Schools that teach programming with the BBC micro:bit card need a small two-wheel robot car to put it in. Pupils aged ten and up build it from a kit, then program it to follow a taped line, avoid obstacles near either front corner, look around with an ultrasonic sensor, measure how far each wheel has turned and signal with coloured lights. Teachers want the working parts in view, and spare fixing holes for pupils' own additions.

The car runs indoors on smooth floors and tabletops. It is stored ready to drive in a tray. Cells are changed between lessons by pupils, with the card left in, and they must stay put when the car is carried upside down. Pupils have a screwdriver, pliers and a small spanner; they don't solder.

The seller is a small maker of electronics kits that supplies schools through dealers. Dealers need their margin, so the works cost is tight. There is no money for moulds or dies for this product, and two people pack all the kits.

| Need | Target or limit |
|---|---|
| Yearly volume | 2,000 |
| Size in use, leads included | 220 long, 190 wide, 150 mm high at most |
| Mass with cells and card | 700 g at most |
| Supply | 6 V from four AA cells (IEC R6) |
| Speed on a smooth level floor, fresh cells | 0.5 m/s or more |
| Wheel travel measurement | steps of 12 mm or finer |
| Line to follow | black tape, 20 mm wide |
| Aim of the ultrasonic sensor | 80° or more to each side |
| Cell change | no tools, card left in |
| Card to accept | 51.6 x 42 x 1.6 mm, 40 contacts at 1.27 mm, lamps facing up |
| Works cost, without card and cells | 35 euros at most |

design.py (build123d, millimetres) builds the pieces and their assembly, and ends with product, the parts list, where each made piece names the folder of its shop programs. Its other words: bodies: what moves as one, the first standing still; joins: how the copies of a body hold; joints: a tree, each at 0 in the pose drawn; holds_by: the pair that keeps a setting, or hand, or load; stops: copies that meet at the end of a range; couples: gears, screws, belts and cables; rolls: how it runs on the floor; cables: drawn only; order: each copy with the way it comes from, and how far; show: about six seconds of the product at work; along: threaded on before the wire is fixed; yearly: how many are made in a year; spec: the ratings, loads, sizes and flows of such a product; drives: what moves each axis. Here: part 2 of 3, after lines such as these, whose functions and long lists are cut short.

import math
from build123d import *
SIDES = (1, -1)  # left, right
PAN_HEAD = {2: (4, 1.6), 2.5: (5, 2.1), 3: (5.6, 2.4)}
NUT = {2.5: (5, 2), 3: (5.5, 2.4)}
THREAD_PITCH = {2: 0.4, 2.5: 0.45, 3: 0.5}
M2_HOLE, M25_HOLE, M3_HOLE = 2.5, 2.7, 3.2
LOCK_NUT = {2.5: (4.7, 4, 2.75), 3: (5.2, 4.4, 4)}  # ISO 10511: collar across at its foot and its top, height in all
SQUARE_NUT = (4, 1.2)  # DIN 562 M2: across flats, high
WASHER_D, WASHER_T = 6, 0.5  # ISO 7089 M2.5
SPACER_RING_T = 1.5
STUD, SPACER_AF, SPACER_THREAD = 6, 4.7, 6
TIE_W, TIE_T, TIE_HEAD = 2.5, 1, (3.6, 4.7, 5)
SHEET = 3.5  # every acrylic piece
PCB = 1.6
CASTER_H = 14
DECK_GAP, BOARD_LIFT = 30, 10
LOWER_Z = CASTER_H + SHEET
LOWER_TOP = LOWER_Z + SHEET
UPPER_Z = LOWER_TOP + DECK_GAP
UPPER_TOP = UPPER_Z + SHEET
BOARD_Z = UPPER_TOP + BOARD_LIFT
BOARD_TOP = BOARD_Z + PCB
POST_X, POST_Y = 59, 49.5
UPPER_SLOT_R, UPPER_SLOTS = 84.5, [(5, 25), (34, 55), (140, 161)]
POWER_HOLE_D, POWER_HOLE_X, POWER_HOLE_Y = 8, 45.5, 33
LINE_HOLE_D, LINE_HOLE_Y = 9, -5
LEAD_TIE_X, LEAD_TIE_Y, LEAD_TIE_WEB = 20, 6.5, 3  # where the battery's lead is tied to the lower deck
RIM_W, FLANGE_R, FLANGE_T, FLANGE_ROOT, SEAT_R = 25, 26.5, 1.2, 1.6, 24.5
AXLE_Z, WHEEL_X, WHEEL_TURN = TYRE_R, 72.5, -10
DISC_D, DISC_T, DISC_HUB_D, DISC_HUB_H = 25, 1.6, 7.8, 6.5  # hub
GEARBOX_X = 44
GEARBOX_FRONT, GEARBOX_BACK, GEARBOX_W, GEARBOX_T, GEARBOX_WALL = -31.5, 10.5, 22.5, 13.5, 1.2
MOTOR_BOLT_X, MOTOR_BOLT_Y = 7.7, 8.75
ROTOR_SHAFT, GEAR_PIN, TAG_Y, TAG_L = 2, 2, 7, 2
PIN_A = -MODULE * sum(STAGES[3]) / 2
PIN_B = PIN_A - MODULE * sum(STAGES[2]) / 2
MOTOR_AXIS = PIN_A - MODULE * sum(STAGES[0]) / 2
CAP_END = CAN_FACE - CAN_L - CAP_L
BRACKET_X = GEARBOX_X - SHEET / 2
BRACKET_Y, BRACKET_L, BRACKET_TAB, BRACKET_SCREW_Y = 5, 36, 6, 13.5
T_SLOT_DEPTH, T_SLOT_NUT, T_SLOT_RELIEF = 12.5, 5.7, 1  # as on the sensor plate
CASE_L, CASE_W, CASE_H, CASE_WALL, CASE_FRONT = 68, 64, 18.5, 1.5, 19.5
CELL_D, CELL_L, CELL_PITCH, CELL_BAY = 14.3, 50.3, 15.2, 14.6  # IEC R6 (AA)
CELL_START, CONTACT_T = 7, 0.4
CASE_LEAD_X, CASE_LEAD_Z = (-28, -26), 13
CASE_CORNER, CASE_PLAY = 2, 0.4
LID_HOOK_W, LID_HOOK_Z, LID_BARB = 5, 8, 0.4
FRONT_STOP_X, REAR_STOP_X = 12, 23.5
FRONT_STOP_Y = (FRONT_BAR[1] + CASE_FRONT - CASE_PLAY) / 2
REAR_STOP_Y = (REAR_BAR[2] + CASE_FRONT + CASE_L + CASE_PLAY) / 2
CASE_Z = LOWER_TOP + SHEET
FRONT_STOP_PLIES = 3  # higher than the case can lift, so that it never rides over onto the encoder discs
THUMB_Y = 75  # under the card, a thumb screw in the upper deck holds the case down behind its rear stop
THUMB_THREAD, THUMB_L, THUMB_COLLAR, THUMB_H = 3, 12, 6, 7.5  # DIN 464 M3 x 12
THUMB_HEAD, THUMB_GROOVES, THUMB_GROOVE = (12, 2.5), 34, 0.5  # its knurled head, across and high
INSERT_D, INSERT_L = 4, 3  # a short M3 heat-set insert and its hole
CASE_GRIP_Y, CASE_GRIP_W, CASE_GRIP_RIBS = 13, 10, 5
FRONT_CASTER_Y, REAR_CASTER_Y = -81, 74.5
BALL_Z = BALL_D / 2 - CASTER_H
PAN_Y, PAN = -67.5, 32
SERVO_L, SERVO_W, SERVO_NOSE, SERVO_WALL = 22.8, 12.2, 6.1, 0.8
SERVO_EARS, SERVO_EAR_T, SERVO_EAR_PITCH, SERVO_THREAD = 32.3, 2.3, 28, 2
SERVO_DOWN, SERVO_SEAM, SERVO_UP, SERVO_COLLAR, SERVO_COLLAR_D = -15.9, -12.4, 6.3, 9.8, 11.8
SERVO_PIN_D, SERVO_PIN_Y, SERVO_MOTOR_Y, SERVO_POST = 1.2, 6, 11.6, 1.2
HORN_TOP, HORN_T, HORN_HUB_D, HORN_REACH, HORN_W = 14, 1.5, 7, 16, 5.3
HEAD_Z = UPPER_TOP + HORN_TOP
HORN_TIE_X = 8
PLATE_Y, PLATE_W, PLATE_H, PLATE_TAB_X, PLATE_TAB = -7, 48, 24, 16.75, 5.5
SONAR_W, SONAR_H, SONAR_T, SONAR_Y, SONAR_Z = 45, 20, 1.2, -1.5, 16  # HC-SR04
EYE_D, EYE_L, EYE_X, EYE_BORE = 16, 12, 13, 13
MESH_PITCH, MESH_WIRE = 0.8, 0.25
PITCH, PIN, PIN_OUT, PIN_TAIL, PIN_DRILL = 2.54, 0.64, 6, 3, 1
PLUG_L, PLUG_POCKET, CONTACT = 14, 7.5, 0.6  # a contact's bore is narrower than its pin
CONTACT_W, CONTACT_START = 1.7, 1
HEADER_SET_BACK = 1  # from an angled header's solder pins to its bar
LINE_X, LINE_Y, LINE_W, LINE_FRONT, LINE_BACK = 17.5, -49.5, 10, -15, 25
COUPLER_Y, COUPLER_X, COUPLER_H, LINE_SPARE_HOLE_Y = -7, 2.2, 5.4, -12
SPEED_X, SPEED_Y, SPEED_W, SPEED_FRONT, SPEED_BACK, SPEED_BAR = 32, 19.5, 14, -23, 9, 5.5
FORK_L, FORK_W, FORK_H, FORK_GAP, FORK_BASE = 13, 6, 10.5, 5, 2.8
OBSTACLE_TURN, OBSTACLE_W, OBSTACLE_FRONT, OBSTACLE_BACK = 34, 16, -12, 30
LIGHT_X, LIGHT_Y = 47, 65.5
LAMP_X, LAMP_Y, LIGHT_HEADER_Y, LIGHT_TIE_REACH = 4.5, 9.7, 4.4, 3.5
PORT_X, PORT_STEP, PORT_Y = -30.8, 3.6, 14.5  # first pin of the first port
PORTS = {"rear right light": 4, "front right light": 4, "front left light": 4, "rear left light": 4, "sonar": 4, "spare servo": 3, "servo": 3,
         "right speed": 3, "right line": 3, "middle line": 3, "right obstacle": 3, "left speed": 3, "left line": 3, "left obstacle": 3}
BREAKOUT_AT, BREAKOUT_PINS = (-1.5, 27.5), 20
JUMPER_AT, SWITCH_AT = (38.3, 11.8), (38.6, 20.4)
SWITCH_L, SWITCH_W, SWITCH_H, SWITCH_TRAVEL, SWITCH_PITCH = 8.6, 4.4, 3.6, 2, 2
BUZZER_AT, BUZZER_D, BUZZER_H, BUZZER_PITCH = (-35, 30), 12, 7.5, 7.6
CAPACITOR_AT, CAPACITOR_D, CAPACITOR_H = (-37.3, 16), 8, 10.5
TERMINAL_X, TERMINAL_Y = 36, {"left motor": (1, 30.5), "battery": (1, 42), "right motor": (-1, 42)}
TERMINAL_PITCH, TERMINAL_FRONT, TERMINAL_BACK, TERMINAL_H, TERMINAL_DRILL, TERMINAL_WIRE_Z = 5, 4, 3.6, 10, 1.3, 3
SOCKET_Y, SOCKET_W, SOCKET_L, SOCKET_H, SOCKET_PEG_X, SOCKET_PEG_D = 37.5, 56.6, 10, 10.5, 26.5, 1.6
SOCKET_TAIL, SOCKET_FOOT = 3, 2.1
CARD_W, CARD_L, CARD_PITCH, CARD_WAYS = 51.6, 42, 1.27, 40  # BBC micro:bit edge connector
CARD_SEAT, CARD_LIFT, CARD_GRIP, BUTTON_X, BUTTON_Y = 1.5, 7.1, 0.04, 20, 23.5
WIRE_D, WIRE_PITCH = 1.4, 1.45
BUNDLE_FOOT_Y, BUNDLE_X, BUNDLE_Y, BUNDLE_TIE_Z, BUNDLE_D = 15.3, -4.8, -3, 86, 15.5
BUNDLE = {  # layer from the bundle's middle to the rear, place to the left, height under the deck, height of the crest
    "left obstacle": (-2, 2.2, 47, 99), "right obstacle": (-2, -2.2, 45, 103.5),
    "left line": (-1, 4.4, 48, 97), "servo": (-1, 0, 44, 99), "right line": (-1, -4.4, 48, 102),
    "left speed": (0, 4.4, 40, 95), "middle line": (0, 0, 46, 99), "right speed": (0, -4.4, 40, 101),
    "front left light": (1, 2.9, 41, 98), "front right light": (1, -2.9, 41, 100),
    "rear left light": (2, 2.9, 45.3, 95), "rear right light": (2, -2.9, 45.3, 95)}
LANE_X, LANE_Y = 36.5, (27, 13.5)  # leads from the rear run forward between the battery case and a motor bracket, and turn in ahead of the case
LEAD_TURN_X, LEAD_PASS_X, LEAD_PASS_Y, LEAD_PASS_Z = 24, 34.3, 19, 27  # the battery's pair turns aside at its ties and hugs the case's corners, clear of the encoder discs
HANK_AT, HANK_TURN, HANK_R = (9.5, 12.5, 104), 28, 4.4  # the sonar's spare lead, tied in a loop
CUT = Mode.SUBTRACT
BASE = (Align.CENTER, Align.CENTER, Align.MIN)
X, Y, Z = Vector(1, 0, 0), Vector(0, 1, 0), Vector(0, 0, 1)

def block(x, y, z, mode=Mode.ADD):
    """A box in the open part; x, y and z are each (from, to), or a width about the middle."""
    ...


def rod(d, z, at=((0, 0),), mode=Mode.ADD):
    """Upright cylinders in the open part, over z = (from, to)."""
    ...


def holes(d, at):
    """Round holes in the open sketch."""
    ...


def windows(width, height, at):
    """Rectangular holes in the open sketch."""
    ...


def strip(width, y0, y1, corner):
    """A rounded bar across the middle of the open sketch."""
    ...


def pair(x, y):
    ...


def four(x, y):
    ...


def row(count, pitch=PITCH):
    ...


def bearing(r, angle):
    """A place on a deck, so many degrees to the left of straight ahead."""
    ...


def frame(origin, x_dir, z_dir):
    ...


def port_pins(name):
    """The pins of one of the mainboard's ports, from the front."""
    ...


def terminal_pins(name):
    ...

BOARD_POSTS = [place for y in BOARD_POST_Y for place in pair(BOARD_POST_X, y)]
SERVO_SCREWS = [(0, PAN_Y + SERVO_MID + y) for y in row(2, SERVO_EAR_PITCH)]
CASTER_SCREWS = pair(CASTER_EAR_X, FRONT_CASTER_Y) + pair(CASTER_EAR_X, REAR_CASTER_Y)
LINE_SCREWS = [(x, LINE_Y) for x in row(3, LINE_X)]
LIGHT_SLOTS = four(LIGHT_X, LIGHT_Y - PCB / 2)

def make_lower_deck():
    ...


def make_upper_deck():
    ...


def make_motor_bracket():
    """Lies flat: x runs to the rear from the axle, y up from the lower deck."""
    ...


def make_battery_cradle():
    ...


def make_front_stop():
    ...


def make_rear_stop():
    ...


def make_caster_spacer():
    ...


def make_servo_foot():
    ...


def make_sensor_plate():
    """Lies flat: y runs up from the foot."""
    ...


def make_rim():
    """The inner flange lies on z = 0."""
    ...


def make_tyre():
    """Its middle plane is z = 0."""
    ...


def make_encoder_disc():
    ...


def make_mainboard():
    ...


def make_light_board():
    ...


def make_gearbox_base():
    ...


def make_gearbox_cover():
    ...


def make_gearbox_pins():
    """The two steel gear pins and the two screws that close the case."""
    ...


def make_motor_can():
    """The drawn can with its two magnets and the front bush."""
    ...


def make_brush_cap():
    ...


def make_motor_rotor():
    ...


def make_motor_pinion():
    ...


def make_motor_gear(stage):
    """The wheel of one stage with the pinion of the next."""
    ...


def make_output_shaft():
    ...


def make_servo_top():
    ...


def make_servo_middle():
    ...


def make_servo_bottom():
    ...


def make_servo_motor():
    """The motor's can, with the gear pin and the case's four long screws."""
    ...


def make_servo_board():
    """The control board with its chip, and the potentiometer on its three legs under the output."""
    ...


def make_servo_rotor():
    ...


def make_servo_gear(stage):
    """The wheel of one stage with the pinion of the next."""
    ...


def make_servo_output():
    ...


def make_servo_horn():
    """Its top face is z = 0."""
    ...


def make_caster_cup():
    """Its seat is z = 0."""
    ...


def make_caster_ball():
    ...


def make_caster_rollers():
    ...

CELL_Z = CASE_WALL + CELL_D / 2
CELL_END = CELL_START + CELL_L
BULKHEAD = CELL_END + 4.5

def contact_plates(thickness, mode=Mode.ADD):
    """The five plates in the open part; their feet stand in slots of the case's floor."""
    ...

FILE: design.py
def make_battery_case():
    """Its front face is y = 0."""
    with BuildPart() as case:
        block(CASE_W, (0, CASE_L), (0, CASE_H - CASE_WALL))
        fillet(case.edges().filter_by(Axis.Z), CASE_CORNER)
        block(CASE_W - 2 * CASE_WALL, (CASE_WALL, CASE_L - CASE_WALL), (CASE_WALL, CASE_H), CUT)
        block(CASE_W - 1, (BULKHEAD, BULKHEAD + 1), (0, CASE_H - 3))
        contact_plates(CONTACT_T - 0.04, CUT)
        with Locations(*[(0, CASE_GRIP_Y + y) for y in row(CASE_GRIP_RIBS + 1, 1)]):
            block(CASE_GRIP_W, 0.5, (0, 0.3), CUT)  # the ribbed grip for a thumb
        with Locations(*[(x, 0) for x in row(3, CELL_PITCH)]):
            block(CELL_PITCH - CELL_BAY, (CELL_START + 5, CELL_END - 5), (0, CELL_Z + 2))
        block((min(CASE_LEAD_X) - 1, max(CASE_LEAD_X) + 1), (CASE_L - 2, CASE_L), (CASE_LEAD_Z - 1, CASE_LEAD_Z + 1), CUT)
        with Locations((0, CASE_WALL), (0, CASE_L - CASE_WALL)):
            block(LID_HOOK_W + 0.4, 2 * LID_BARB + 0.2, (LID_HOOK_Z - 0.1, LID_HOOK_Z + 1.25), CUT)
    return case.part


def make_battery_lid():
    with BuildPart() as lid:
        block(CASE_W, (0, CASE_L), (CASE_H - CASE_WALL, CASE_H))
        fillet(lid.edges().filter_by(Axis.Z), CASE_CORNER)
        fillet(lid.edges().group_by(Axis.Z)[-1], 0.8)
        block(CASE_W - 2 * CASE_WALL, (CASE_WALL, CASE_L - CASE_WALL), (CELL_Z + CELL_D / 2 + 0.1, CASE_H - CASE_WALL))
        block(CASE_W - 2 * CASE_WALL - 2, (CASE_WALL + 1, CASE_L - CASE_WALL - 1), (CELL_Z, CASE_H - CASE_WALL), CUT)
        with BuildSketch(Plane.YZ):  # a snap hook at each end, its back sloped at 45 degrees so that a thumb lifts the lid
            for wall, way in ((CASE_WALL, 1), (CASE_L - CASE_WALL, -1)):
                hook = [(0, CASE_H - 1), (0, LID_HOOK_Z + 1.2), (-LID_BARB, LID_HOOK_Z + 1.2 - LID_BARB), (0, LID_HOOK_Z), (0.8, LID_HOOK_Z), (0.8, CASE_H - 1)]
                Polygon(*[(wall + way * y, z) for y, z in hook[::way]], align=None)
        extrude(amount=LID_HOOK_W / 2, both=True)
    return lid.part


def make_battery_contacts():
    with BuildPart() as contacts:
        contact_plates(CONTACT_T)
        for x in row(4, CELL_PITCH):
            for wall, cell in ((CASE_WALL + CONTACT_T, CELL_START), (BULKHEAD - CONTACT_T, CELL_END)):
                with Locations(frame((x, wall, CELL_Z), (1, 0, 0), (0, cell - wall, 0))):
                    Cone(4, 2, abs(cell - wall), align=BASE)
    return contacts.part


def make_cell():
    with BuildPart() as cell:
        rod(CELL_D, (0, CELL_L - 1.2))
        chamfer(cell.edges().filter_by(GeomType.CIRCLE), 0.4)
        rod(5.1, (CELL_L - 1.2, CELL_L))
    return cell.part


# ---------------------------------------------------------------- headers, plugs and the mainboard's large parts, bought

def header_pins(ways, rows, side=PIN, mode=Mode.ADD):
    """The first row lies along y, a second one beside it at -x."""
    with Locations(*[(-k * PITCH, y) for k in range(rows) for y in row(ways)]):
        block(side, side, (-PIN_TAIL, PITCH + PIN_OUT), mode)


def make_header_bar(ways, rows=1):
    faces = (PITCH / 2, PITCH / 2 - rows * PITCH)
    with BuildPart() as bar:
        block(faces, ways * PITCH, (0, PITCH))
        with Locations(*[Location((x, y), 45) for x in faces for y in row(ways - 1)]):
            block(PITCH / 4, PITCH / 4, (0, PITCH), CUT)  # where the strip snaps
        header_pins(ways, rows, PIN - 0.02, CUT)
    return bar.part


def make_header_pins(ways, rows=1):
    with BuildPart() as pins:
        header_pins(ways, rows)
    return pins.part


def make_plug(ways):
    """A crimp housing for 2.54 mm headers; its mouth is z = 0."""
    with BuildPart() as plug:
        block(ways * PITCH, PITCH - 0.04, (0, PLUG_L))
        with Locations(*[(x, 0) for x in row(ways)]):
            block(1, 1, (0, CONTACT_START), CUT)
            block(CONTACT_W, CONTACT_W, (CONTACT_START, PLUG_L), CUT)
            block(2, 2, (PLUG_L - PLUG_POCKET, PLUG_L), CUT)
            block(1.5, (-PITCH, 0), (3.8, 5.4), CUT)  # the window that a contact latches in
            block(1.5, (-PITCH, -1.05), (5.4, 9), CUT)
    return plug.part


def make_plug_contacts(ways):
    with BuildPart() as contacts:
        with Locations(*[(x, 0) for x in row(ways)]):
            block(CONTACT_W, CONTACT_W, (CONTACT_START, PLUG_L - PLUG_POCKET))
            block(CONTACT, CONTACT, (0, PIN_OUT + 0.2), CUT)
    return contacts.part


def make_jumper():
    with BuildPart() as jumper:
        block(2 * PITCH - 0.1, PITCH - 0.1, (0, PIN_OUT + 0.5))
        with Locations(*pair(PITCH / 2, 0)):
            block(CONTACT, CONTACT, (0, PIN_OUT + 0.5), CUT)
        block(PITCH + 1.2, 1.2, (PIN_OUT - 0.5, PIN_OUT + 0.5), CUT)
    return jumper.part


def make_terminal_housing():
    """The wires come from -y."""
    with BuildPart() as housing:
        with BuildSketch(Plane.YZ):
            Polygon((TERMINAL_BACK, 0), (TERMINAL_BACK, 6.4), (TERMINAL_BACK - 0.9, TERMINAL_H), (1.4 - TERMINAL_FRONT, TERMINAL_H), (-TERMINAL_FRONT, 6.4), (-TERMINAL_FRONT, 0), align=None)
        extrude(amount=TERMINAL_PITCH + 0.2, both=True)
        with Locations(*pair(TERMINAL_PITCH + 0.2, TERMINAL_BACK - 1.5)):
            block(0.8, 1.2, (0, 6), CUT)  # the keyways by which such blocks link
        with Locations(*pair(TERMINAL_PITCH / 2, 0)):
            block(3.8, (-TERMINAL_FRONT, 2.4), (1.2, 6), CUT)
            rod(3.8, (6, TERMINAL_H), mode=CUT)
            rod(1, (0, 1.2), mode=CUT)
    return housing.part


def make_terminal_clamps():
    """Both cages with their pins and screws."""
    with BuildPart() as clamps:
        with Locations(*pair(TERMINAL_PITCH / 2, 0)):
            block(3.8, (0.4 - TERMINAL_FRONT, 2.4), (1.2, 6))
            block(2.4, 10, (TERMINAL_WIRE_Z - 1, TERMINAL_WIRE_Z + 1), CUT)
            rod(1, (-PIN_TAIL - 0.5, 1.2))
            rod(3.6, (6, 8.4))
            block(4, 0.6, (7.6, 8.4), CUT)
    return clamps.part


def make_ferrule():
    with BuildPart() as ferrule:
        rod(2, (0, TERMINAL_FRONT + 2))
        rod(3.4, (TERMINAL_FRONT + 2, TERMINAL_FRONT + 7.5))
        rod(WIRE_D + 0.1, (1, TERMINAL_FRONT + 3), mode=CUT)
        rod(2.6, (TERMINAL_FRONT + 3, TERMINAL_FRONT + 7.5), mode=CUT)
    return ferrule.part


def make_switch_body():
    with BuildPart() as body:
        block(SWITCH_L, SWITCH_W, (0, SWITCH_H))
        block(2 + SWITCH_TRAVEL, 1.7, (SWITCH_H - 1, SWITCH_H), CUT)
        block(3 + SWITCH_TRAVEL, 2.8, (1, SWITCH_H - 0.4), CUT)
        with Locations(*[(x, 0) for x in row(3, SWITCH_PITCH)]):
            block(0.6, 0.4, (-PIN_TAIL, 0))
    return body.part


def make_switch_lever():
    with BuildPart() as lever:
        block(2.9, 2.7, (1.05, SWITCH_H - 0.45))
        block(2, 1.6, (2, SWITCH_H + 3.5))
    return lever.part


def make_buzzer():
    with BuildPart() as buzzer:
        rod(BUZZER_D, (0, BUZZER_H))
        fillet(buzzer.edges().sort_by(Axis.Z)[-1], 0.5)
        rod(2, (BUZZER_H - 2, BUZZER_H), mode=CUT)
        rod(0.6, (-PIN_TAIL, 0), [(0, y) for y in row(2, BUZZER_PITCH)])
    return buzzer.part


def make_capacitor():
    with BuildPart() as capacitor:
        rod(CAPACITOR_D, (0, CAPACITOR_H))
        fillet(capacitor.edges().sort_by(Axis.Z)[-1], 0.6)
        with Locations((0, 0, 2.5)):
            Torus(CAPACITOR_D / 2 + 0.3, 0.7, mode=CUT)  # the crimp round the seal
        block(CAPACITOR_D + 0.3, CAPACITOR_D + 0.3, (0, 1))
    return capacitor.part


def make_socket_body():
    """Its back face is y = 0; the card comes in from +y."""
    with BuildPart() as socket:
        block(SOCKET_W, (0, SOCKET_L), (0, SOCKET_H))
        chamfer(socket.edges().group_by(Axis.Z)[-1].filter_by(Axis.Y), 0.5)
        block(CARD_W + 0.2, (CARD_SEAT, SOCKET_L), (CARD_LIFT, CARD_LIFT + PCB - CARD_GRIP), CUT)
        with Locations(Location((0, SOCKET_L, CARD_LIFT + PCB / 2), (45, 0, 0))):
            Box(CARD_W + 0.2, 1.8, 1.8, mode=CUT)  # lead-in
        block(CARD_W - 4, (0, SOCKET_L), (0, CARD_LIFT - 3), CUT)
        rod(SOCKET_PEG_D, (-PCB, 0), pair(SOCKET_PEG_X, SOCKET_L / 2))
        with Locations(frame((0, 0, SOCKET_H - 1.7), X, Y)):
            rod(1.2, (0, 2), pair(SOCKET_W / 2 - 1.4, 0), CUT)  # core holes in the end walls
    return socket.part


def make_socket_contacts():
    with BuildPart() as contacts:
        with BuildSketch(Plane.YZ.offset(-0.25)) as leg:
            Polygon((0, SOCKET_H - 0.8), (-1.2, SOCKET_H - 0.8), (-1.2, 0.3), (-SOCKET_TAIL, 0.3), (-SOCKET_TAIL, 0), (-0.9, 0), (-0.9, SOCKET_H - 1.1), (0, SOCKET_H - 1.1), align=None)
        one = extrude(leg.sketch, amount=0.5, dir=(1, 0, 0), mode=Mode.PRIVATE)
        with GridLocations(CARD_PITCH, 1, CARD_WAYS, 1):
            add(one)
    return contacts.part


def make_lamp():
    """WS2812B, 5 x 5."""
    with BuildPart() as lamp:
        block(5, 5, (0, 1.6))
        with Locations((0, 0, 1.3)):
            Cone(1.8, 2, 0.3, align=BASE, mode=CUT)
    return lamp.part


# ---------------------------------------------------------------- micro:bit, bought; its contact edge is y = 0

CARD_RINGS = [(x, 7) for x in (-21.6, -11.4, 0, 11.4, 21.6)]


def make_card_board():
    with BuildPart() as card:
        with BuildSketch():
            strip(CARD_W, 0, CARD_L, 2.5)
            holes(4, CARD_RINGS)
        extrude(amount=PCB)
        with Locations(*pair(BUTTON_X, BUTTON_Y)):
            block(6, 6, (PCB, PCB + 3))
            rod(3.4, (PCB + 3, PCB + 4.2))
            rod(1, (PCB + 3, PCB + 3.6), four(2.2, 2.2))
        with Locations((13, 27), (-12, 24)):
            block(6, 6, (-0.9, 0))  # processor and interface chip
        block((-12, -7), (CARD_L - 7, CARD_L - 2), (-2.5, 0))  # reset button
    return card.part

def make_card_metal():
    """The USB socket and the legs of the two buttons."""
    with BuildPart() as metal:
        block(7.6, (CARD_L - 5, CARD_L + 0.6), (-2.6, 0))
        block(6.9, (CARD_L - 4, CARD_L + 0.6), (-2.25, -0.35), CUT)
        with Locations(*[(x + dx, BUTTON_Y + dy) for x, _ in pair(BUTTON_X, 0) for dx, dy in four(2.2, 3.5)]):
            block(0.8, 1, (PCB, PCB + 1))
    return metal.part


def make_card_lamps():
    with BuildPart() as lamps:
        with Locations((0, 19.5)):
            with GridLocations(4, 4, 5, 5):
                block(0.9, 1.8, (PCB, PCB + 0.6))
    return lamps.part


def make_card_socket():
    with BuildPart() as socket:
        block((-23, -15), (CARD_L - 7, CARD_L - 1), (-5, 0))
        block((-22, -16), (CARD_L - 6, CARD_L - 1), (-4.3, -0.7), CUT)
    return socket.part


# ---------------------------------------------------------------- sensor modules, bought

def angled_pins(ways, bar, face, way, mode=Mode.ADD):
    """An angled header's pins in the open part: the bar starts at y = bar and stands on z = face, on the side way."""
    mid, knee = face + way * PITCH / 2, bar - HEADER_SET_BACK
    with Locations(*[(x, 0) for x in row(ways)]):
        block(PIN, (knee - PIN / 2, bar + PITCH + PIN_OUT), (mid - PIN / 2, mid + PIN / 2), mode)
        block(PIN, (knee - PIN / 2, knee + PIN / 2), (mid, face - way * (PCB + 1)), mode)


def angled_bar(ways, bar, face, way):
    block(ways * PITCH, (bar, bar + PITCH), (face, face + way * PITCH))
    angled_pins(ways, bar, face, way, CUT)


def solder_joints(places):
    with Locations(*places):
        Cone(0.8, 0.25, 1.2, align=BASE)


def module_board(width, front, back, corner):
    """A sensor's board under z = 0, with its screw hole."""
    with BuildPart() as board:
        with BuildSketch():
            strip(width, front, back, corner)
            holes(M25_HOLE + 0.3, [(0, 0)])
        extrude(amount=-PCB)
    return board.part


def make_trimmers(places):
    with BuildPart() as trimmers:
        with Locations(*places):
            block(6.6, 6.8, (-PCB - 4.6, -PCB))
            rod(5, (-PCB - 5, -PCB - 4.6))
            block(3.4, 0.7, (-PCB - 5, -PCB - 4), CUT)
            block(0.7, 3.4, (-PCB - 5, -PCB - 4), CUT)
    return trimmers.part


def make_line_board():
    with BuildPart() as board:
        add(module_board(LINE_W, LINE_FRONT, LINE_BACK, 0.5))
        rod(M25_HOLE + 0.3, (-PCB, 0), [(0, LINE_SPARE_HOLE_Y)], CUT)
        with Locations((0, COUPLER_Y, -PCB - COUPLER_H)):
            block(LINE_W, 5.8, (0, COUPLER_H))  # TCRT5000 reflex coupler
            with Locations(*pair(COUPLER_X, 0)):
                Sphere(1.6)
        block(4, (13, 18), (-PCB - 1.5, -PCB))  # comparator
        with Locations(*[(3.6, 15.5 + y) for y in row(3)]):
            block(0.8, 1.6, (-PCB - 0.5, -PCB))  # resistors
        block((-4.2, -3), (9, 11), (0, 0.8))  # indicator lamp
        angled_bar(3, LINE_BACK - PITCH, -PCB, -1)
    return board.part


def make_line_pins():
    with BuildPart() as pins:
        angled_pins(3, LINE_BACK - PITCH, -PCB, -1)
        solder_joints([(x, COUPLER_Y + y) for x, y in four(2.7, PITCH / 2)] + pair(PITCH, 6.2) + [(0, 8.7)])
    return pins.part


def make_speed_board():
    with BuildPart() as board:
        add(module_board(SPEED_W, SPEED_FRONT, SPEED_BACK, 0.5))
        angled_pins(4, SPEED_BAR, 0, 1, CUT)
        rod(1.5, (-PCB, 0), [(0, SPEED_FRONT + 1.7)], CUT)
    return board.part


def make_speed_fork():
    """The light barrier, the comparator and the header's bar."""
    with BuildPart() as fork:
        with Locations((0, -SPEED_Y)):
            block(FORK_L, FORK_W, (0, FORK_H))
            block(FORK_GAP, FORK_W, (FORK_BASE, FORK_H), CUT)
        block(5, (-12, -8), (0, 1.5))
        angled_bar(4, SPEED_BAR, 0, 1)
    return fork.part


def make_speed_pins():
    with BuildPart() as pins:
        angled_pins(4, SPEED_BAR, 0, 1)
        rod(1.4, (-PCB - 0.8, -PCB), [(x, y - SPEED_Y) for x, y in four(5, 1.3) + four(2.5, 1.3)] + [(-3, -6.5), (-1, -9), (-3, -11.5)])
    return pins.part


def make_obstacle_board():
    with BuildPart() as board:
        add(module_board(OBSTACLE_W, OBSTACLE_FRONT, OBSTACLE_BACK, 2))
        block((-6.5, -0.5), (OBSTACLE_FRONT + 0.5, OBSTACLE_FRONT + 4), (-PCB - 7.5, -PCB))  # 38 kHz receiver
        with Locations((-3.5, OBSTACLE_FRONT + 1, -PCB - 4.5)):
            Sphere(2.2)
        block(5, (5, 9), (-PCB - 1.5, -PCB))  # timer
        angled_bar(4, OBSTACLE_BACK - PITCH, -PCB, -1)
    return board.part


def make_obstacle_emitter():
    with BuildPart() as emitter:
        with Locations(frame((4.5, -4.5, -PCB - 2.9), (1, 0, 0), (0, -1, 0))):
            rod(5.8, (0, 1))
            rod(5, (0, 6))
            with Locations((0, 0, 6)):
                Sphere(2.5)
        block((3, 6), (-5.5, -4.5), (-PCB - 2, -PCB))
    return emitter.part


def make_obstacle_jumper():
    with BuildPart() as jumper:
        block((4.5, 7), (8, 13), (-PCB - 8.5, -PCB))
        block((4.5, 7), (9.5, 11.5), (-PCB - 8.5, -PCB - 7), CUT)
    return jumper.part


def make_obstacle_pins():
    with BuildPart() as pins:
        angled_pins(4, OBSTACLE_BACK - PITCH, -PCB, -1)
        solder_joints([(x - 3.5, OBSTACLE_FRONT + 2.5) for x in row(3)] + [(x + 4.5, -5) for x in row(2)] + pair(5.7, 9.3) + pair(5.7, 18) + pair(3, 21))
    return pins.part


# The sonar lies on its back in its own frame: the cans point up from z = 0 and the pins along +y.
SONAR_PIN_Y, SONAR_PIN_Z, SONAR_PLUG_Y, SONAR_PIN_END = 8.3, -5, 11.4, 17


def sonar_pins(mode=Mode.ADD):
    """Four pins in the open part, bent up behind their bar."""
    with Locations(*[(x, SONAR_PIN_Y) for x in row(4)]):
        block(PIN, PIN, (SONAR_PIN_Z, 1), mode)
        block(PIN, (-PIN / 2, SONAR_PIN_END - SONAR_PIN_Y), (SONAR_PIN_Z - PIN / 2, SONAR_PIN_Z + PIN / 2), mode)


def make_sonar_board():
    with BuildPart() as board:
        with BuildSketch():
            RectangleRounded(SONAR_W, SONAR_H, 0.5)
            holes(2, four(SONAR_W / 2 - 2, SONAR_H / 2 - 1.7))
        extrude(amount=-SONAR_T)
        sonar_pins(CUT)
    return board.part


def make_sonar_cans():
    """Both transducer cans, the crystal and the header's pins."""
    with BuildPart() as cans:
        rod(EYE_D, (0, EYE_L), pair(EYE_X, 0))
        chamfer(cans.edges().group_by(Axis.Z)[-1], 0.4)
        rod(EYE_BORE, (1, EYE_L), pair(EYE_X, 0), CUT)
        with Locations(*[(x, y, 6) for x, y in pair(EYE_X, 0)]):
            Cone(1, 3.6, 2, align=BASE)  # the resonator on its stem
        rod(2, (1, 6), pair(EYE_X, 0))
        with BuildSketch():
            with Locations((0, 2.7 - SONAR_H / 2)):
                SlotOverall(10.5, 4)
        extrude(amount=2.2)
        sonar_pins()
        solder_joints([(x, SONAR_PIN_Y) for x in row(4)])
    return cans.part


def make_sonar_mesh():
    """The black screens in the cans, the chips and the header's bar."""
    weave, gap = row(int(EYE_BORE / MESH_PITCH), MESH_PITCH), MESH_PITCH - MESH_WIRE
    with BuildPart() as mesh:
        with BuildSketch(Plane.XY.offset(EYE_L - 1)):
            with Locations(*pair(EYE_X, 0)):
                Circle(EYE_BORE / 2)
            windows(gap, gap, [(side * EYE_X + x, y) for side in SIDES for x in weave for y in weave if math.hypot(x, y) < EYE_BORE / 2 - gap])
        extrude(amount=0.3)
        with Locations((-15, 0), (0, -2), (15, 0)):
            block(4, 9, (-SONAR_T - 1.5, -SONAR_T))
        block(4 * PITCH, (SONAR_PIN_Y - PITCH / 2, SONAR_PIN_Y + PITCH / 2), (-SONAR_T - PITCH, -SONAR_T))
        sonar_pins(CUT)
    return mesh.part


# ---------------------------------------------------------------- fasteners, bought

def make_screw(d, length):
    """Pan head with a cross recess; it bears on z = 0."""
    across, high = PAN_HEAD[d]
    with BuildPart() as screw:
        rod(across, (0, high))
        fillet(screw.edges().sort_by(Axis.Z)[-1], 0.55 * high)
        rod(d, (-length, 0))
        chamfer(screw.edges().sort_by(Axis.Z)[0], 0.12 * d)
        block(0.55 * across, 0.13 * across, (0.4 * high, high), CUT)
        block(0.13 * across, 0.55 * across, (0.4 * high, high), CUT)
    return screw.part


def make_thumb_screw():
    """The underside of its collar is z = 0."""
    across, high = THUMB_HEAD
    with BuildPart() as screw:
        rod(across, (THUMB_H - high, THUMB_H))
        chamfer(screw.edges().filter_by(GeomType.CIRCLE), 0.12 * high)
        with PolarLocations(across / 2, THUMB_GROOVES):
            Box(THUMB_GROOVE, THUMB_GROOVE, THUMB_H, rotation=(0, 0, 45), align=BASE, mode=CUT)  # straight knurl
        rod(THUMB_COLLAR, (0, THUMB_H - high))
        rod(THUMB_THREAD, (-THUMB_L, 0))
        chamfer(screw.edges().sort_by(Axis.Z)[0], 0.12 * THUMB_THREAD)
    return screw.part


def make_insert():
    """Its top face is z = 0."""
    with BuildPart() as insert:
        rod(INSERT_D, (-INSERT_L, 0))
        rod(THUMB_THREAD, (-INSERT_L, 0), mode=CUT)
    return insert.part


def hexagon(flats, height):
    """A hexagon with turned ends, standing on z = 0, its flats across y."""
    with BuildPart() as bar:
        rod(1.18 * flats, (0, height))
        chamfer(bar.edges().filter_by(GeomType.CIRCLE), 0.07 * flats)
        with BuildSketch():
            RegularPolygon(flats / 2, 6, major_radius=False)
        extrude(amount=height, mode=Mode.INTERSECT)
    return bar.part


def make_nut(d):
    with BuildPart() as nut:
        add(hexagon(*NUT[d]))
        rod(d, (0, NUT[d][1]), mode=CUT)
    return nut.part


def make_lock_nut(d):
    """With its nylon collar."""
    foot, top, height = LOCK_NUT[d]
    with BuildPart() as nut:
        add(hexagon(*NUT[d]))
        with Locations((0, 0, NUT[d][1])):
            Cone(foot / 2, top / 2, height - NUT[d][1], align=BASE)
        rod(d, (0, height), mode=CUT)
    return nut.part


def make_square_nut():
    flats, height = SQUARE_NUT
    with BuildPart() as nut:
        block(flats, flats, (0, height))
        rod(SERVO_THREAD, (0, height), mode=CUT)
    return nut.part


def make_spacer(d, length):
    with BuildPart() as spacer:
        add(hexagon(SPACER_AF, length))
        rod(d, (-STUD, 0))
        chamfer(spacer.edges().sort_by(Axis.Z)[0], 0.12 * d)
        rod(d, (length - SPACER_THREAD, length), mode=CUT)
    return spacer.part


def make_washer(thickness):
    with BuildPart() as washer:
        rod(WASHER_D, (0, thickness))
        rod(M25_HOLE, (0, thickness), mode=CUT)
    return washer.part


def make_tie(width, height, corner, head_x=0):
    """A cable tie drawn round a room of width x height in the plane z = 0, with its head on the +y side."""
    with BuildPart() as tie:
        with BuildSketch():
            RectangleRounded(width + 2 * TIE_T, height + 2 * TIE_T, corner + TIE_T)
            RectangleRounded(width, height, corner, mode=CUT)
        extrude(amount=TIE_W / 2, both=True)
        with BuildSketch(Plane.XY.offset(-TIE_HEAD[1] / 2)):
            with Locations((head_x, (height + TIE_HEAD[2]) / 2)):
                RectangleRounded(TIE_HEAD[0], TIE_HEAD[2], 0.6)
        extrude(amount=TIE_HEAD[1])
    return tie.part


# ---------------------------------------------------------------- where the units sit

FLIP = Rot(180, 0, 0)

MOTORS = [frame((side * GEARBOX_X, 0, AXLE_Z), Y, side * X) for side in SIDES]
SHAFTS = [motor * Rot(0, 0, WHEEL_TURN) for motor in MOTORS]
WHEELS = [shaft * Pos(0, 0, WHEEL_X - GEARBOX_X) for shaft in SHAFTS]
MOTOR_BOLTS = [motor * Pos(MOTOR_BOLT_X, way * MOTOR_BOLT_Y) for motor in MOTORS for way in SIDES]
CASTERS = [Pos(0, FRONT_CASTER_Y, LOWER_Z), Pos(0, REAR_CASTER_Y, CASTER_H)]
CASE = Pos(0, CASE_FRONT, CASE_Z)
CELLS = [CASE * frame((x, CELL_END if k % 2 else CELL_START, CELL_Z), X, -Y if k % 2 else Y) for k, x in enumerate(row(4, CELL_PITCH))]
SERVO = Pos(0, PAN_Y, UPPER_TOP)
HEAD = Pos(0, PAN_Y, HEAD_Z) * Rot(0, 0, PAN)
SONAR = HEAD * frame((0, SONAR_Y, SONAR_Z), X, -Y)
LINES = [Pos(x, y, LOWER_Z - SPACER_RING_T) for x, y in LINE_SCREWS]
SPEEDS = [Pos(x, y, LOWER_Z - WASHER_T) for x, y in pair(SPEED_X, SPEED_Y)]
OBSTACLES = [Pos(*bearing(UPPER_SLOT_R, side * OBSTACLE_TURN), UPPER_Z - SPACER_RING_T) * Rot(0, 0, side * OBSTACLE_TURN) for side in SIDES]
LIGHTS = [frame((x, math.copysign(LIGHT_Y - PCB, y), LOWER_TOP), X if y < 0 else -X, -Y if y < 0 else Y) for x, y in LIGHT_SLOTS]
LIGHT_HEADERS = [light * Pos(0, LIGHT_HEADER_Y) * FLIP * Rot(0, 0, -90) for light in LIGHTS]
SOCKET = Pos(0, SOCKET_Y, BOARD_TOP)
CARD = SOCKET * Pos(0, CARD_SEAT, CARD_LIFT)
TERMINALS = {name: Pos(side * TERMINAL_X, y, BOARD_TOP) * Rot(0, 0, side * 90) for name, (side, y) in TERMINAL_Y.items()}
HANK = Pos(HANK_AT) * Rot(0, 0, HANK_TURN)
SWITCH = Pos(*SWITCH_AT, BOARD_TOP) * Rot(0, 0, 90)
JUMPERS = Pos(JUMPER_AT[0] + PITCH / 2, JUMPER_AT[1], BOARD_TOP)
BREAKOUT = Pos(*BREAKOUT_AT, BOARD_TOP) * Rot(0, 0, 90)
ON_HEADER = Pos(0, 0, PITCH) * Rot(0, 0, 90)
HEADERS = {name: Pos(port_pins(name)[0][0], PORT_Y + (ways - 1) * PITCH / 2, BOARD_TOP) for name, ways in PORTS.items()}
BOARD_PLUGS = {name: place * ON_HEADER for name, place in HEADERS.items() if name != "spare servo"}
LINE_PLUGS = [line * frame((0, LINE_BACK, -PCB - PITCH / 2), X, Y) for line in LINES]
SPEED_PLUGS = [speed * frame((-PITCH / 2, SPEED_BAR + PITCH, PITCH / 2), X, Y) for speed in SPEEDS]  # on VCC, GND and D0; the fourth pin, A0, stays bare
OBSTACLE_PLUGS = [sensor * frame((-PITCH / 2, OBSTACLE_BACK, -PCB - PITCH / 2), X, Y) for sensor in OBSTACLES]
LIGHT_PLUGS = [header * ON_HEADER for header in LIGHT_HEADERS]
SONAR_PLUG = SONAR * frame((0, SONAR_PLUG_Y, SONAR_PIN_Z), X, Y)
SENSOR_PLUGS = LINE_PLUGS + SPEED_PLUGS + OBSTACLE_PLUGS
FRONT_STOP_TOP = CASE_Z + FRONT_STOP_PLIES * SHEET
SENSOR_SCREWS = [(sensor, gap) for sensors, gap in ((LINES, SPACER_RING_T), (SPEEDS, WASHER_T), (OBSTACLES, SPACER_RING_T)) for sensor in sensors]


# ---------------------------------------------------------------- wiring

def rounded(corners):
    """Points and directions along a wire that rounds each corner of a polyline as widely as it can."""
    ways = [(b - a).normalized() for a, b in zip(corners, corners[1:])]
    turns = [0] + [math.tan(math.radians(a.get_angle(b)) / 2) + 1e-3 for a, b in zip(ways, ways[1:])] + [0]
    radii = [(b - a).length / (s + t) for a, b, s, t in zip(corners, corners[1:], turns, turns[1:])]
    stops = [(corners[0], ways[0])]
    for k in range(1, len(corners) - 1):
        reach = turns[k] * min(radii[k - 1], radii[k])
        for point, way in ((corners[k] - ways[k - 1] * reach, ways[k - 1]), (corners[k] + ways[k] * reach, ways[k])):
            if (point - stops[-1][0]).length > 0.5 and (point - corners[-1]).length > 0.5:
                stops.append((point, way))
    return stops + [(corners[-1], ways[-1])]


def wire(colour, corners, sunk, on_head=0):
    """One wire; sunk: how far each end runs on straight into its plug or terminal. Its first stops may ride on the pan head."""
    stops = rounded([Vector(corner) for corner in corners])
    stops = [(stops[0][0] - stops[0][1] * sunk[0], stops[0][1])] * bool(sunk[0]) + stops + [(stops[-1][0] + stops[-1][1] * sunk[1], stops[-1][1])] * bool(sunk[1])
    return {"d": WIRE_D, "finish": colour + " plastic",
            "through": [["head" if k < on_head else "chassis", [round(v, 2) for v in point], [round(v, 3) for v in way]] for k, (point, way) in enumerate(stops)]}


def plug_exit(plug, across, lead):
    """Two stations of a ribbon: at its plug's back, and lead further on."""
    plane = Plane(plug)
    across = plane.x_dir * math.copysign(PITCH / WIRE_PITCH, plane.x_dir.dot(across))
    return [(plane.origin + plane.z_dir * (PLUG_L + step), across) for step in (0, lead)]


def beside(stations, step):
    """The corners of one wire of a ribbon; a station is a corner of the ribbon's middle line, with the way that it lies across there."""
    return [Vector(at) + Vector(across) * step for at, across in stations]


def ribbon(colours, stations, sunk=PLUG_POCKET, on_head=0, plugged=None):
    """Wires side by side; plugged: their order in the first plug, where it isn't the ribbon's."""
    steps = row(len(colours), WIRE_PITCH)
    return [wire(colour, beside(stations[:2], steps[(plugged or colours).index(colour)]) + beside(stations[2:], step), (sunk, PLUG_POCKET), on_head) for colour, step in zip(colours, steps)]


def bundled(port, on_edge):
    """A ribbon's stations from under the upper deck up through the bundle, and over its crest down to its port; on_edge: 1 or -1 if it comes from a side, standing on its edge."""
    layer, x, dip, crest = BUNDLE[port]
    step = layer * WIRE_PITCH
    across = Y if PORTS[port] == 4 else -Y
    mouth, over = plug_exit(BOARD_PLUGS[port], across, crest - BOARD_TOP - PITCH - PLUG_L)
    top = Vector(BUNDLE_X + x, BUNDLE_Y + 1.3 * step, crest)
    flat = (over[0] - top).cross(Z).normalized()
    return [((x, BUNDLE_FOOT_Y + step, dip), X + on_edge * Z), ((x, BUNDLE_FOOT_Y + step, UPPER_TOP + 2.9 + 0.77 * step), X),
            ((top.X, top.Y, BOARD_Z - 1.9 + 0.77 * step), X), (top, (flat + X).normalized()), (over[0], (flat + across).normalized()), mouth]


def on_hank(along, back, up):
    return (HANK * Pos(along, back, up)).position


SENSOR_WIRES, SERVO_WIRES, FOUR_WIRES = ("black", "#b3122b", "#e0b010"), ("#4a2418", "#d01818", "#f07018"), ("#b3122b", "#1c3fa8", "#0f7a45", "black")
POWER_WIRES = ("black", "#c4161c")
SPEED_WAYS = [SENSOR_WIRES[k] for k in (1, 0, 2)]  # the module's pins from -x are VCC, GND, D0 and A0, so red and black cross behind its plug
SERVO_LEAD = Vector(0, PAN_Y - SERVO_NOSE, UPPER_TOP + SERVO_SEAM)
TERMINAL_Z = BOARD_TOP + TERMINAL_WIRE_Z
LEAD_TIE_Z = LOWER_TOP + WIRE_D / 2

# The ways between the decks, as far as the bundle's foot; none passes over or behind the battery case, which lifts to come out
LEADS = {"middle line": (SENSOR_WIRES, plug_exit(LINE_PLUGS[1], X, 5.5) + [((0, LINE_HOLE_Y, 33), X)]),
         "servo": (SERVO_WIRES, [(SERVO_LEAD - Y, X), (SERVO_LEAD - Y * 7.5, (X - Z) * 0.7), ((15, -81, 43.5), -Z), ((28, -62, 44), -Z), ((18, -44, 41.5), (X - Z) * 0.7), ((0, -30, 43), X)])}
for k, (side, hand) in enumerate(zip(SIDES, ("left", "right"))):
    speed_lane, light_lane = ([((side * LANE_X, y, BUNDLE[port][2]), side * Z) for y in LANE_Y] for port in (f"{hand} speed", f"rear {hand} light"))
    LEADS |= {
        f"{hand} obstacle": (SENSOR_WIRES, plug_exit(OBSTACLE_PLUGS[k], X, 8) + [((side * 5, -5, 46.5), X)]),
        f"{hand} line": (SENSOR_WIRES, plug_exit(LINE_PLUGS[side + 1], X, 5.5) + [((side * LINE_X, LINE_HOLE_Y, 29), X)]),
        f"{hand} speed": (SENSOR_WIRES, plug_exit(SPEED_PLUGS[k], X, 2.5) + [((side * 38.5, 51.5, 26.5), X * 0.8 + Z), ((side * 38, 55, 37.5), X), ((side * 34.5, 42, 35), side * Z)] + speed_lane),
        f"front {hand} light": (FOUR_WIRES, plug_exit(LIGHT_PLUGS[k], X, 6) + [((side * 43, -41.5, 39), (X + side * Y) * 0.7), ((side * 4, -41.5, 38.5), X + side * Y)]),
        f"rear {hand} light": (FOUR_WIRES, plug_exit(LIGHT_PLUGS[2 + k], -X, 5.5) + [((side * 38.5, 43.5, 45.5), -X)] + light_lane)}

# The battery's pair: a coil beside the case that pays out as the case is drawn, then two ties that take the pull off the terminal
BATTERY_LEAD = [((-27, 101, 37.5), X + Y), ((-42, 101, 33), Y - X), ((-42, 68.5, 22.5), -X), ((-40.5, 68.5, 48.5), -X), ((-39, 97, 48.5), -X), ((-38, 97, 23), -X), ((-LEAD_PASS_X, 64, 29), -X),
                ((-LEAD_PASS_X, LEAD_PASS_Y, LEAD_PASS_Z), -(X + Y) * 0.7), ((-LEAD_TURN_X, LEAD_TIE_Y, LEAD_TIE_Z), -Y),
                *(((x, y, LEAD_TIE_Z), -Y) for x, y in pair(-LEAD_TIE_X - TIE_W / 2, LEAD_TIE_Y)),
                ((LEAD_TURN_X, LEAD_TIE_Y, LEAD_TIE_Z), -Y), ((LEAD_PASS_X, LEAD_PASS_Y, LEAD_PASS_Z), (X - Y) * 0.7), ((37, 32, 30), X)]

cables = [cable for port, (colours, stations) in LEADS.items()
          for cable in ribbon(colours, stations + bundled(port, stations[-1][1].Z), 3 if port == "servo" else PLUG_POCKET, plugged=SPEED_WAYS if "speed" in port else None)]
cables += ribbon(FOUR_WIRES, plug_exit(SONAR_PLUG, -X, 34.5) + [(on_hank(-11, HANK_R, 4.2), -(X + Z) * 0.7), (on_hank(HANK_R + 1.5, HANK_R, -1), -Z), (on_hank(HANK_R + 1.5, -HANK_R, -1.5), -Z),
                                                              (on_hank(-21, -HANK_R, 5), -Z), ((-15, 11, 106), (X - Z) * 0.7), ((-16.4, 19, 104), X), ((-16.4, 18.3, 93), (X + Y) * 0.7)]
                 + plug_exit(BOARD_PLUGS["sonar"], Y, 4)[::-1], on_head=2)
for side, hand in zip(SIDES, ("left", "right")):
    for colour, way, (x, y) in zip(POWER_WIRES, (-1, 1), terminal_pins(hand + " motor")):
        tag, hole_y = Vector(side * (GEARBOX_X + CAP_END - TAG_L), MOTOR_AXIS, AXLE_Z + way * TAG_Y), POWER_HOLE_Y - 1 + 0.8 * way
        cables.append(wire(colour, [tag, tag - X * side * 5.5, (side * 9, -7, 42 + way), (side * 25, 5, 46 + 0.8 * way), (side * 39.3, 10, 46.5 + 0.8 * way),
                                    (side * 38.8, 28, 39 + 0.8 * way), (side * POWER_HOLE_X, hole_y, 40),
                                    (side * (POWER_HOLE_X + 1), hole_y, 59), (side * (POWER_HOLE_X + 1), y, TERMINAL_Z), (x + side * TERMINAL_FRONT, y, TERMINAL_Z)], (0, TERMINAL_FRONT + 1)))
for colour, way, x, (_, y) in zip(POWER_WIRES, (-1, 1), CASE_LEAD_X, terminal_pins("battery")):
    start, hole = Vector(x, CASE_FRONT + CASE_L, CASE_Z + CASE_LEAD_Z), (POWER_HOLE_X + way, POWER_HOLE_Y + 2.3)
    cables.append(wire(colour, [start, *beside(BATTERY_LEAD, way * WIRE_PITCH / 2), (*hole, 36), (*hole, 57),
                                (52, y - 1, 61), (52, y, TERMINAL_Z), (TERMINAL_X + TERMINAL_FRONT + 5.5, y, TERMINAL_Z)], (4, TERMINAL_FRONT + 5)))


if __name__ == "__main__":
    screw_m25x10, screw_m3x14, nut_m25, nut_m3, washer = make_screw(2.5, 10), make_screw(3, 14), make_nut(2.5), make_nut(3), make_washer(WASHER_T)
    bar_4, pins_4 = make_header_bar(4), make_header_pins(4)

    def placed(piece, places):
        return [place * piece for place in places]

    def level(points, z, turn=Rot()):
        return [Pos(x, y, z) * turn for x, y in points]

    def ports(places, ways):
        return [place for name, place in places.items() if PORTS[name] == ways]

    three_way, four_way = SENSOR_PLUGS + ports(BOARD_PLUGS, 3), LIGHT_PLUGS + ports(BOARD_PLUGS, 4) + [SONAR_PLUG]

    assembly = Compound(children=[
        Pos(0, 0, LOWER_Z) * make_lower_deck(),  # Lower deck-1
        Pos(0, 0, UPPER_Z) * make_upper_deck(),  # Upper deck-1
        *placed(make_spacer(3, DECK_GAP), level(four(POST_X, POST_Y), LOWER_TOP)),  # Deck spacer
        *placed(nut_m3, level(four(POST_X, POST_Y), LOWER_Z, FLIP)),  # Deck nut
        *placed(make_screw(3, 8), level(four(POST_X, POST_Y), UPPER_TOP)),  # Deck screw

        Pos(0, REAR_CASTER_Y, CASTER_H) * make_caster_spacer(),  # Caster spacer-1
        *placed(make_caster_cup(), CASTERS),  # Caster cup
        *placed(make_caster_rollers(), CASTERS),  # Caster rollers
        *placed(make_caster_ball(), [caster * Pos(0, 0, BALL_Z) for caster in CASTERS]),  # Caster ball
        *placed(screw_m25x10, level(CASTER_SCREWS[:2], LOWER_TOP)),  # Front caster screw
        *placed(make_screw(2.5, 12), level(CASTER_SCREWS[2:], LOWER_TOP)),  # Rear caster screw

        Pos(0, 0, LOWER_TOP) * make_battery_cradle(),  # Battery cradle-1
        *placed(make_front_stop(), [Pos(0, 0, CASE_Z + k * SHEET) for k in range(FRONT_STOP_PLIES)]),  # Front stop
        Pos(0, 0, CASE_Z) * make_rear_stop(),  # Rear stop-1
        *placed(make_screw(3, 22), level(pair(FRONT_STOP_X, FRONT_STOP_Y), FRONT_STOP_TOP)),  # Front stop screw
        *placed(nut_m3, level(pair(FRONT_STOP_X, FRONT_STOP_Y), LOWER_Z, FLIP)),  # Front stop nut
        *placed(screw_m25x10, level(pair(REAR_STOP_X, REAR_STOP_Y), CASE_Z + SHEET)),  # Rear stop screw
        *placed(nut_m25, level(pair(REAR_STOP_X, REAR_STOP_Y), LOWER_TOP, FLIP)),  # Rear stop nut
        CASE * make_battery_case(),  # Battery case-1
        CASE * make_battery_contacts(),  # Battery contacts-1
        CASE * make_battery_lid(),  # Battery lid-1
        *placed(make_cell(), CELLS),  # Cell
        Pos(0, THUMB_Y, UPPER_TOP) * make_insert(),  # Deck insert-1
        Pos(0, THUMB_Y, CASE_Z + CASE_H + THUMB_L) * make_thumb_screw(),  # Thumb screw-1

        *placed(make_motor_bracket(), [frame((side * BRACKET_X - SHEET / 2, 0, LOWER_TOP), Y, X) for side in SIDES]),  # Motor bracket
        *placed(screw_m3x14, level(pair(BRACKET_X, BRACKET_SCREW_Y), LOWER_Z, FLIP)),  # Bracket screw
        *placed(make_lock_nut(3), level(pair(BRACKET_X, BRACKET_SCREW_Y), LOWER_TOP + T_SLOT_NUT)),  # Bracket nut

        *placed(make_gearbox_base(), MOTORS),  # Gearbox base
        *placed(make_gearbox_cover(), MOTORS),  # Gearbox cover
        *placed(make_gearbox_pins(), MOTORS),  # Gearbox pins
        *placed(make_motor_can(), [motor * Pos(MOTOR_AXIS, 0) for motor in MOTORS]),  # Motor can
        *placed(make_brush_cap(), [motor * Pos(MOTOR_AXIS, 0) for motor in MOTORS]),  # Brush cap
        *placed(make_motor_rotor(), [motor * Pos(MOTOR_AXIS, 0) for motor in MOTORS]),  # Motor rotor
        *placed(make_motor_pinion(), [motor * Pos(MOTOR_AXIS, 0) for motor in MOTORS]),  # Motor pinion
        *placed(make_motor_gear(0), [motor * Pos(PIN_A, 0) for motor in MOTORS]),  # First gear
        *placed(make_motor_gear(1), [motor * Pos(PIN_B, 0) for motor in MOTORS]),  # Second gear
        *placed(make_motor_gear(2), [motor * Pos(PIN_A, 0) for motor in MOTORS]),  # Third gear
        *placed(make_output_shaft(), SHAFTS),  # Output shaft
        *placed(washer, [bolt * Pos(0, 0, z) for z in (-SHEET - WASHER_T, GEARBOX_T) for bolt in MOTOR_BOLTS]),  # Motor washer
        *placed(make_screw(2.5, 22), [bolt * Pos(0, 0, -SHEET - WASHER_T) * FLIP for bolt in MOTOR_BOLTS]),  # Motor screw
        *placed(make_lock_nut(2.5), [bolt * Pos(0, 0, GEARBOX_T + WASHER_T) for bolt in MOTOR_BOLTS]),  # Motor nut
        *placed(make_encoder_disc(), [shaft * Pos(0, 0, SPEED_X - GEARBOX_X - DISC_T / 2) for shaft in SHAFTS]),  # Encoder disc
        *placed(make_rim(), [wheel * Pos(0, 0, -RIM_W / 2) for wheel in WHEELS]),  # Rim
        *placed(make_tyre(), WHEELS),  # Tyre

        *placed(make_light_board(), LIGHTS),  # Light board
        *placed(make_lamp(), [light * Pos(x, y, PCB) for light in LIGHTS for x, y in pair(LAMP_X, LAMP_Y)]),  # LED
        *placed(bar_4, LIGHT_HEADERS),  # Light header
        *placed(pins_4, LIGHT_HEADERS),  # Light pins
        *placed(make_tie(2 * LIGHT_TIE_REACH, SHEET, 0.05), [frame((x, y, LOWER_Z + SHEET / 2), -Y, X) for x, y in LIGHT_SLOTS]),  # Light tie

        *placed(make_line_board(), LINES),  # Line sensor
        *placed(make_trimmers([(0, 7.5)]), LINES),  # Line trimmer
        *placed(make_line_pins(), LINES),  # Line pins
        *placed(make_speed_board(), SPEEDS),  # Speed sensor
        *placed(make_speed_fork(), SPEEDS),  # Speed fork
        *placed(make_speed_pins(), SPEEDS),  # Speed pins
        *placed(make_obstacle_board(), OBSTACLES),  # Obstacle sensor
        *placed(make_obstacle_emitter(), OBSTACLES),  # Obstacle emitter
        *placed(make_trimmers(pair(4, 19)), OBSTACLES),  # Obstacle trimmers
        *placed(make_obstacle_jumper(), OBSTACLES),  # Obstacle jumper
        *placed(make_obstacle_pins(), OBSTACLES),  # Obstacle pins
        *placed(washer, [sensor * Pos(0, 0, gap + SHEET) for sensor, gap in SENSOR_SCREWS] + SPEEDS),  # Sensor washer
        *placed(make_washer(SPACER_RING_T), LINES + OBSTACLES),  # Spacer ring
        *placed(screw_m25x10, [sensor * Pos(0, 0, gap + SHEET + WASHER_T) for sensor, gap in SENSOR_SCREWS]),  # Sensor screw
        *placed(nut_m25, [sensor * Pos(0, 0, -PCB) * FLIP for sensor, _ in SENSOR_SCREWS]),  # Sensor nut

        SERVO * make_servo_top(),  # Servo top-1
        SERVO * make_servo_middle(),  # Servo case-1
        SERVO * make_servo_bottom(),  # Servo bottom-1
        SERVO * make_servo_motor(),  # Servo motor-1
        SERVO * make_servo_board(),  # Servo board-1
        SERVO * Pos(0, SERVO_MOTOR_Y) * make_servo_rotor(),  # Servo rotor-1
        SERVO * Pos(0, SERVO_PIN_Y) * make_servo_gear(0),  # Servo first gear-1
        SERVO * make_servo_gear(1),  # Servo second gear-1
        SERVO * Pos(0, SERVO_PIN_Y) * make_servo_gear(2),  # Servo third gear-1
        SERVO * make_servo_output(),  # Servo output-1
        *placed(make_screw(SERVO_THREAD, 8), level(SERVO_SCREWS, UPPER_TOP + SERVO_EAR_T)),  # Servo screw
        *placed(make_square_nut(), level(SERVO_SCREWS, UPPER_Z, FLIP)),  # Servo nut
        HEAD * make_servo_horn(),  # Servo horn-1
        HEAD * make_screw(2, 5),  # Horn screw-1
        HEAD * make_servo_foot(),  # Servo foot-1
        HEAD * frame((0, PLATE_Y + SHEET / 2, SHEET), X, -Y) * make_sensor_plate(),  # Sensor plate-1
        HEAD * Pos(0, PLATE_Y) * FLIP * screw_m3x14,  # Plate screw-1
        HEAD * Pos(0, PLATE_Y, SHEET + T_SLOT_NUT) * Rot(0, 0, 90) * nut_m3,  # Plate nut-1
        *placed(make_tie(HORN_W, SHEET + HORN_T, 0.05, (PLATE_Y + SHEET / 2 + SONAR_Y) / 2), [HEAD * frame((x, 0, (SHEET - HORN_T) / 2), Y, X) for x, _ in pair(HORN_TIE_X, 0)]),  # Horn tie
        SONAR * make_sonar_board(),  # Sonar board-1
        SONAR * make_sonar_cans(),  # Sonar cans-1
        SONAR * make_sonar_mesh(),  # Sonar mesh-1

        *placed(make_spacer(2.5, BOARD_LIFT), level(BOARD_POSTS, UPPER_TOP)),  # Board spacer
        *placed(nut_m25, level(BOARD_POSTS, UPPER_Z, FLIP)),  # Board nut
        *placed(make_screw(2.5, 5), level(BOARD_POSTS, BOARD_TOP)),  # Board screw
        Pos(0, 0, BOARD_Z) * make_mainboard(),  # Mainboard-1
        *placed(bar_4, ports(HEADERS, 4)),  # Four-way header
        *placed(pins_4, ports(HEADERS, 4)),  # Four-way pins
        *placed(make_header_bar(3), ports(HEADERS, 3)),  # Three-way header
        *placed(make_header_pins(3), ports(HEADERS, 3)),  # Three-way pins
        BREAKOUT * make_header_bar(BREAKOUT_PINS),  # Breakout header-1
        BREAKOUT * make_header_pins(BREAKOUT_PINS),  # Breakout pins-1
        JUMPERS * make_header_bar(3, 2),  # Jumper header-1
        JUMPERS * make_header_pins(3, 2),  # Jumper pins-1
        *placed(make_jumper(), [JUMPERS * Pos(x, PITCH / 2) * ON_HEADER for x in (0, -PITCH)]),  # Jumper
        *placed(make_terminal_housing(), TERMINALS.values()),  # Terminal
        *placed(make_terminal_clamps(), TERMINALS.values()),  # Terminal clamps
        SWITCH * make_switch_body(),  # Power switch-1
        SWITCH * Pos(-SWITCH_TRAVEL / 2, 0) * make_switch_lever(),  # Switch lever-1
        Pos(*BUZZER_AT, BOARD_TOP) * make_buzzer(),  # Buzzer-1
        Pos(*CAPACITOR_AT, BOARD_TOP) * make_capacitor(),  # Capacitor-1
        SOCKET * make_socket_body(),  # Card socket-1
        SOCKET * make_socket_contacts(),  # Socket contacts-1
        CARD * make_card_board(),  # Microbit-1
        CARD * make_card_metal(),  # Microbit USB-1
        CARD * make_card_lamps(),  # Microbit LED matrix-1
        CARD * make_card_socket(),  # Microbit power socket-1

        *placed(make_plug(3), three_way),  # Three-way plug
        *placed(make_plug_contacts(3), three_way),  # Three-way contacts
        *placed(make_plug(4), four_way),  # Four-way plug
        *placed(make_plug_contacts(4), four_way),  # Four-way contacts
        *placed(make_ferrule(), [frame((x - 2, y, BOARD_TOP + TERMINAL_WIRE_Z), Y, X) for x, y in terminal_pins("battery")]),  # Ferrule
        *placed(make_tie(LEAD_TIE_WEB, SHEET + WIRE_D, 0.05), [frame((x, y, LOWER_Z + (SHEET + WIRE_D) / 2), Y, X) for x, y in pair(LEAD_TIE_X, LEAD_TIE_Y)]),  # Lead tie
        Pos(BUNDLE_X, BUNDLE_Y, BUNDLE_TIE_Z) * Rot(0, 0, 125) * make_tie(BUNDLE_D, BUNDLE_D, BUNDLE_D / 2 - 0.1),  # Bundle tie-1
        HANK * frame((0, 0, 0), Y, X) * make_tie(2 * HANK_R + 1.6 * WIRE_D, 5.4 * WIRE_PITCH, 0.5, -HANK_R / 2),  # Hank tie-1
    ])


def copies(name, last, first=1):
    return [f"{name}-{k}" for k in range(first, last + 1)]


def made(folder, material, finish):
    return {"folder": folder, "material": material, "finish": finish}


def unit(name, **pieces):
    """The pieces of one bought unit, each as (material, finish, grams)."""
    return {piece.replace("_", " "): {"bought": name, "material": material, "finish": finish, "grams": grams} for piece, (material, finish, grams) in pieces.items()}


def standard(name, finish, *pieces):
    return {piece: {"bought": name, "finish": finish} for piece in pieces}


def thread(male, d, start, end):
    return {"male": male, "d": d, "pitch": THREAD_PITCH[d], "from": start, "to": end}


def brass_spacer(d, length, grams):
    return {"bought": f"male-female hexagon standoff M{d} x {length} + {STUD}, {SPACER_AF} across flats, brass", "material": "brass", "finish": "brass", "grams": grams,
            "threads": [thread(True, d, [0, 0, 0], [0, 0, -STUD]), thread(False, d, [0, 0, length], [0, 0, length - SPACER_THREAD])]}


def header(ways, rows, name):
    bought, count = f"pin header {rows}x{ways}, 2.54 mm pitch, straight", ways * rows
    return {name + " header": {"bought": bought, "material": "PBT", "finish": BLACK, "grams": round(0.0197 * count, 3)},
            name + " pins": {"bought": bought, "material": "brass", "finish": "tin", "grams": round(0.0402 * count, 3)}}


def plug(ways, name):
    bought = f"crimp plug, {ways} ways, 2.54 mm, 3 A"
    return {name + " plug": {"bought": bought, "material": "PBT", "finish": BLACK, "grams": round(0.07 * ways, 2)},
            name + " contacts": {"bought": bought, "material": "brass", "finish": "tin", "grams": round(0.09 * ways, 2)}}


def hinge(name, at, axis, **more):
    return {"name": name, "type": "hinge", "on": "chassis", "moves": name, "at": list(at), "axis": list(axis), **more}


def gear_train(joints, gears, stages):
    """Couples from the output back to the rotor."""
    return [{"follows": joints[k + 1], "drive": joints[k], "ratio": -wheel / pinion, "between": [gears[k + 1], gears[k]]} for k, (pinion, wheel, *_) in enumerate(stages[::-1])]


def put(names, way, travel=30):
    return {"put": names, "from": list(way), "travel": travel}


def tied(names):
    return {"put": names, "in_place": "tied"}


def each(names, k):
    return [f"{name}-{k}" for name in names]
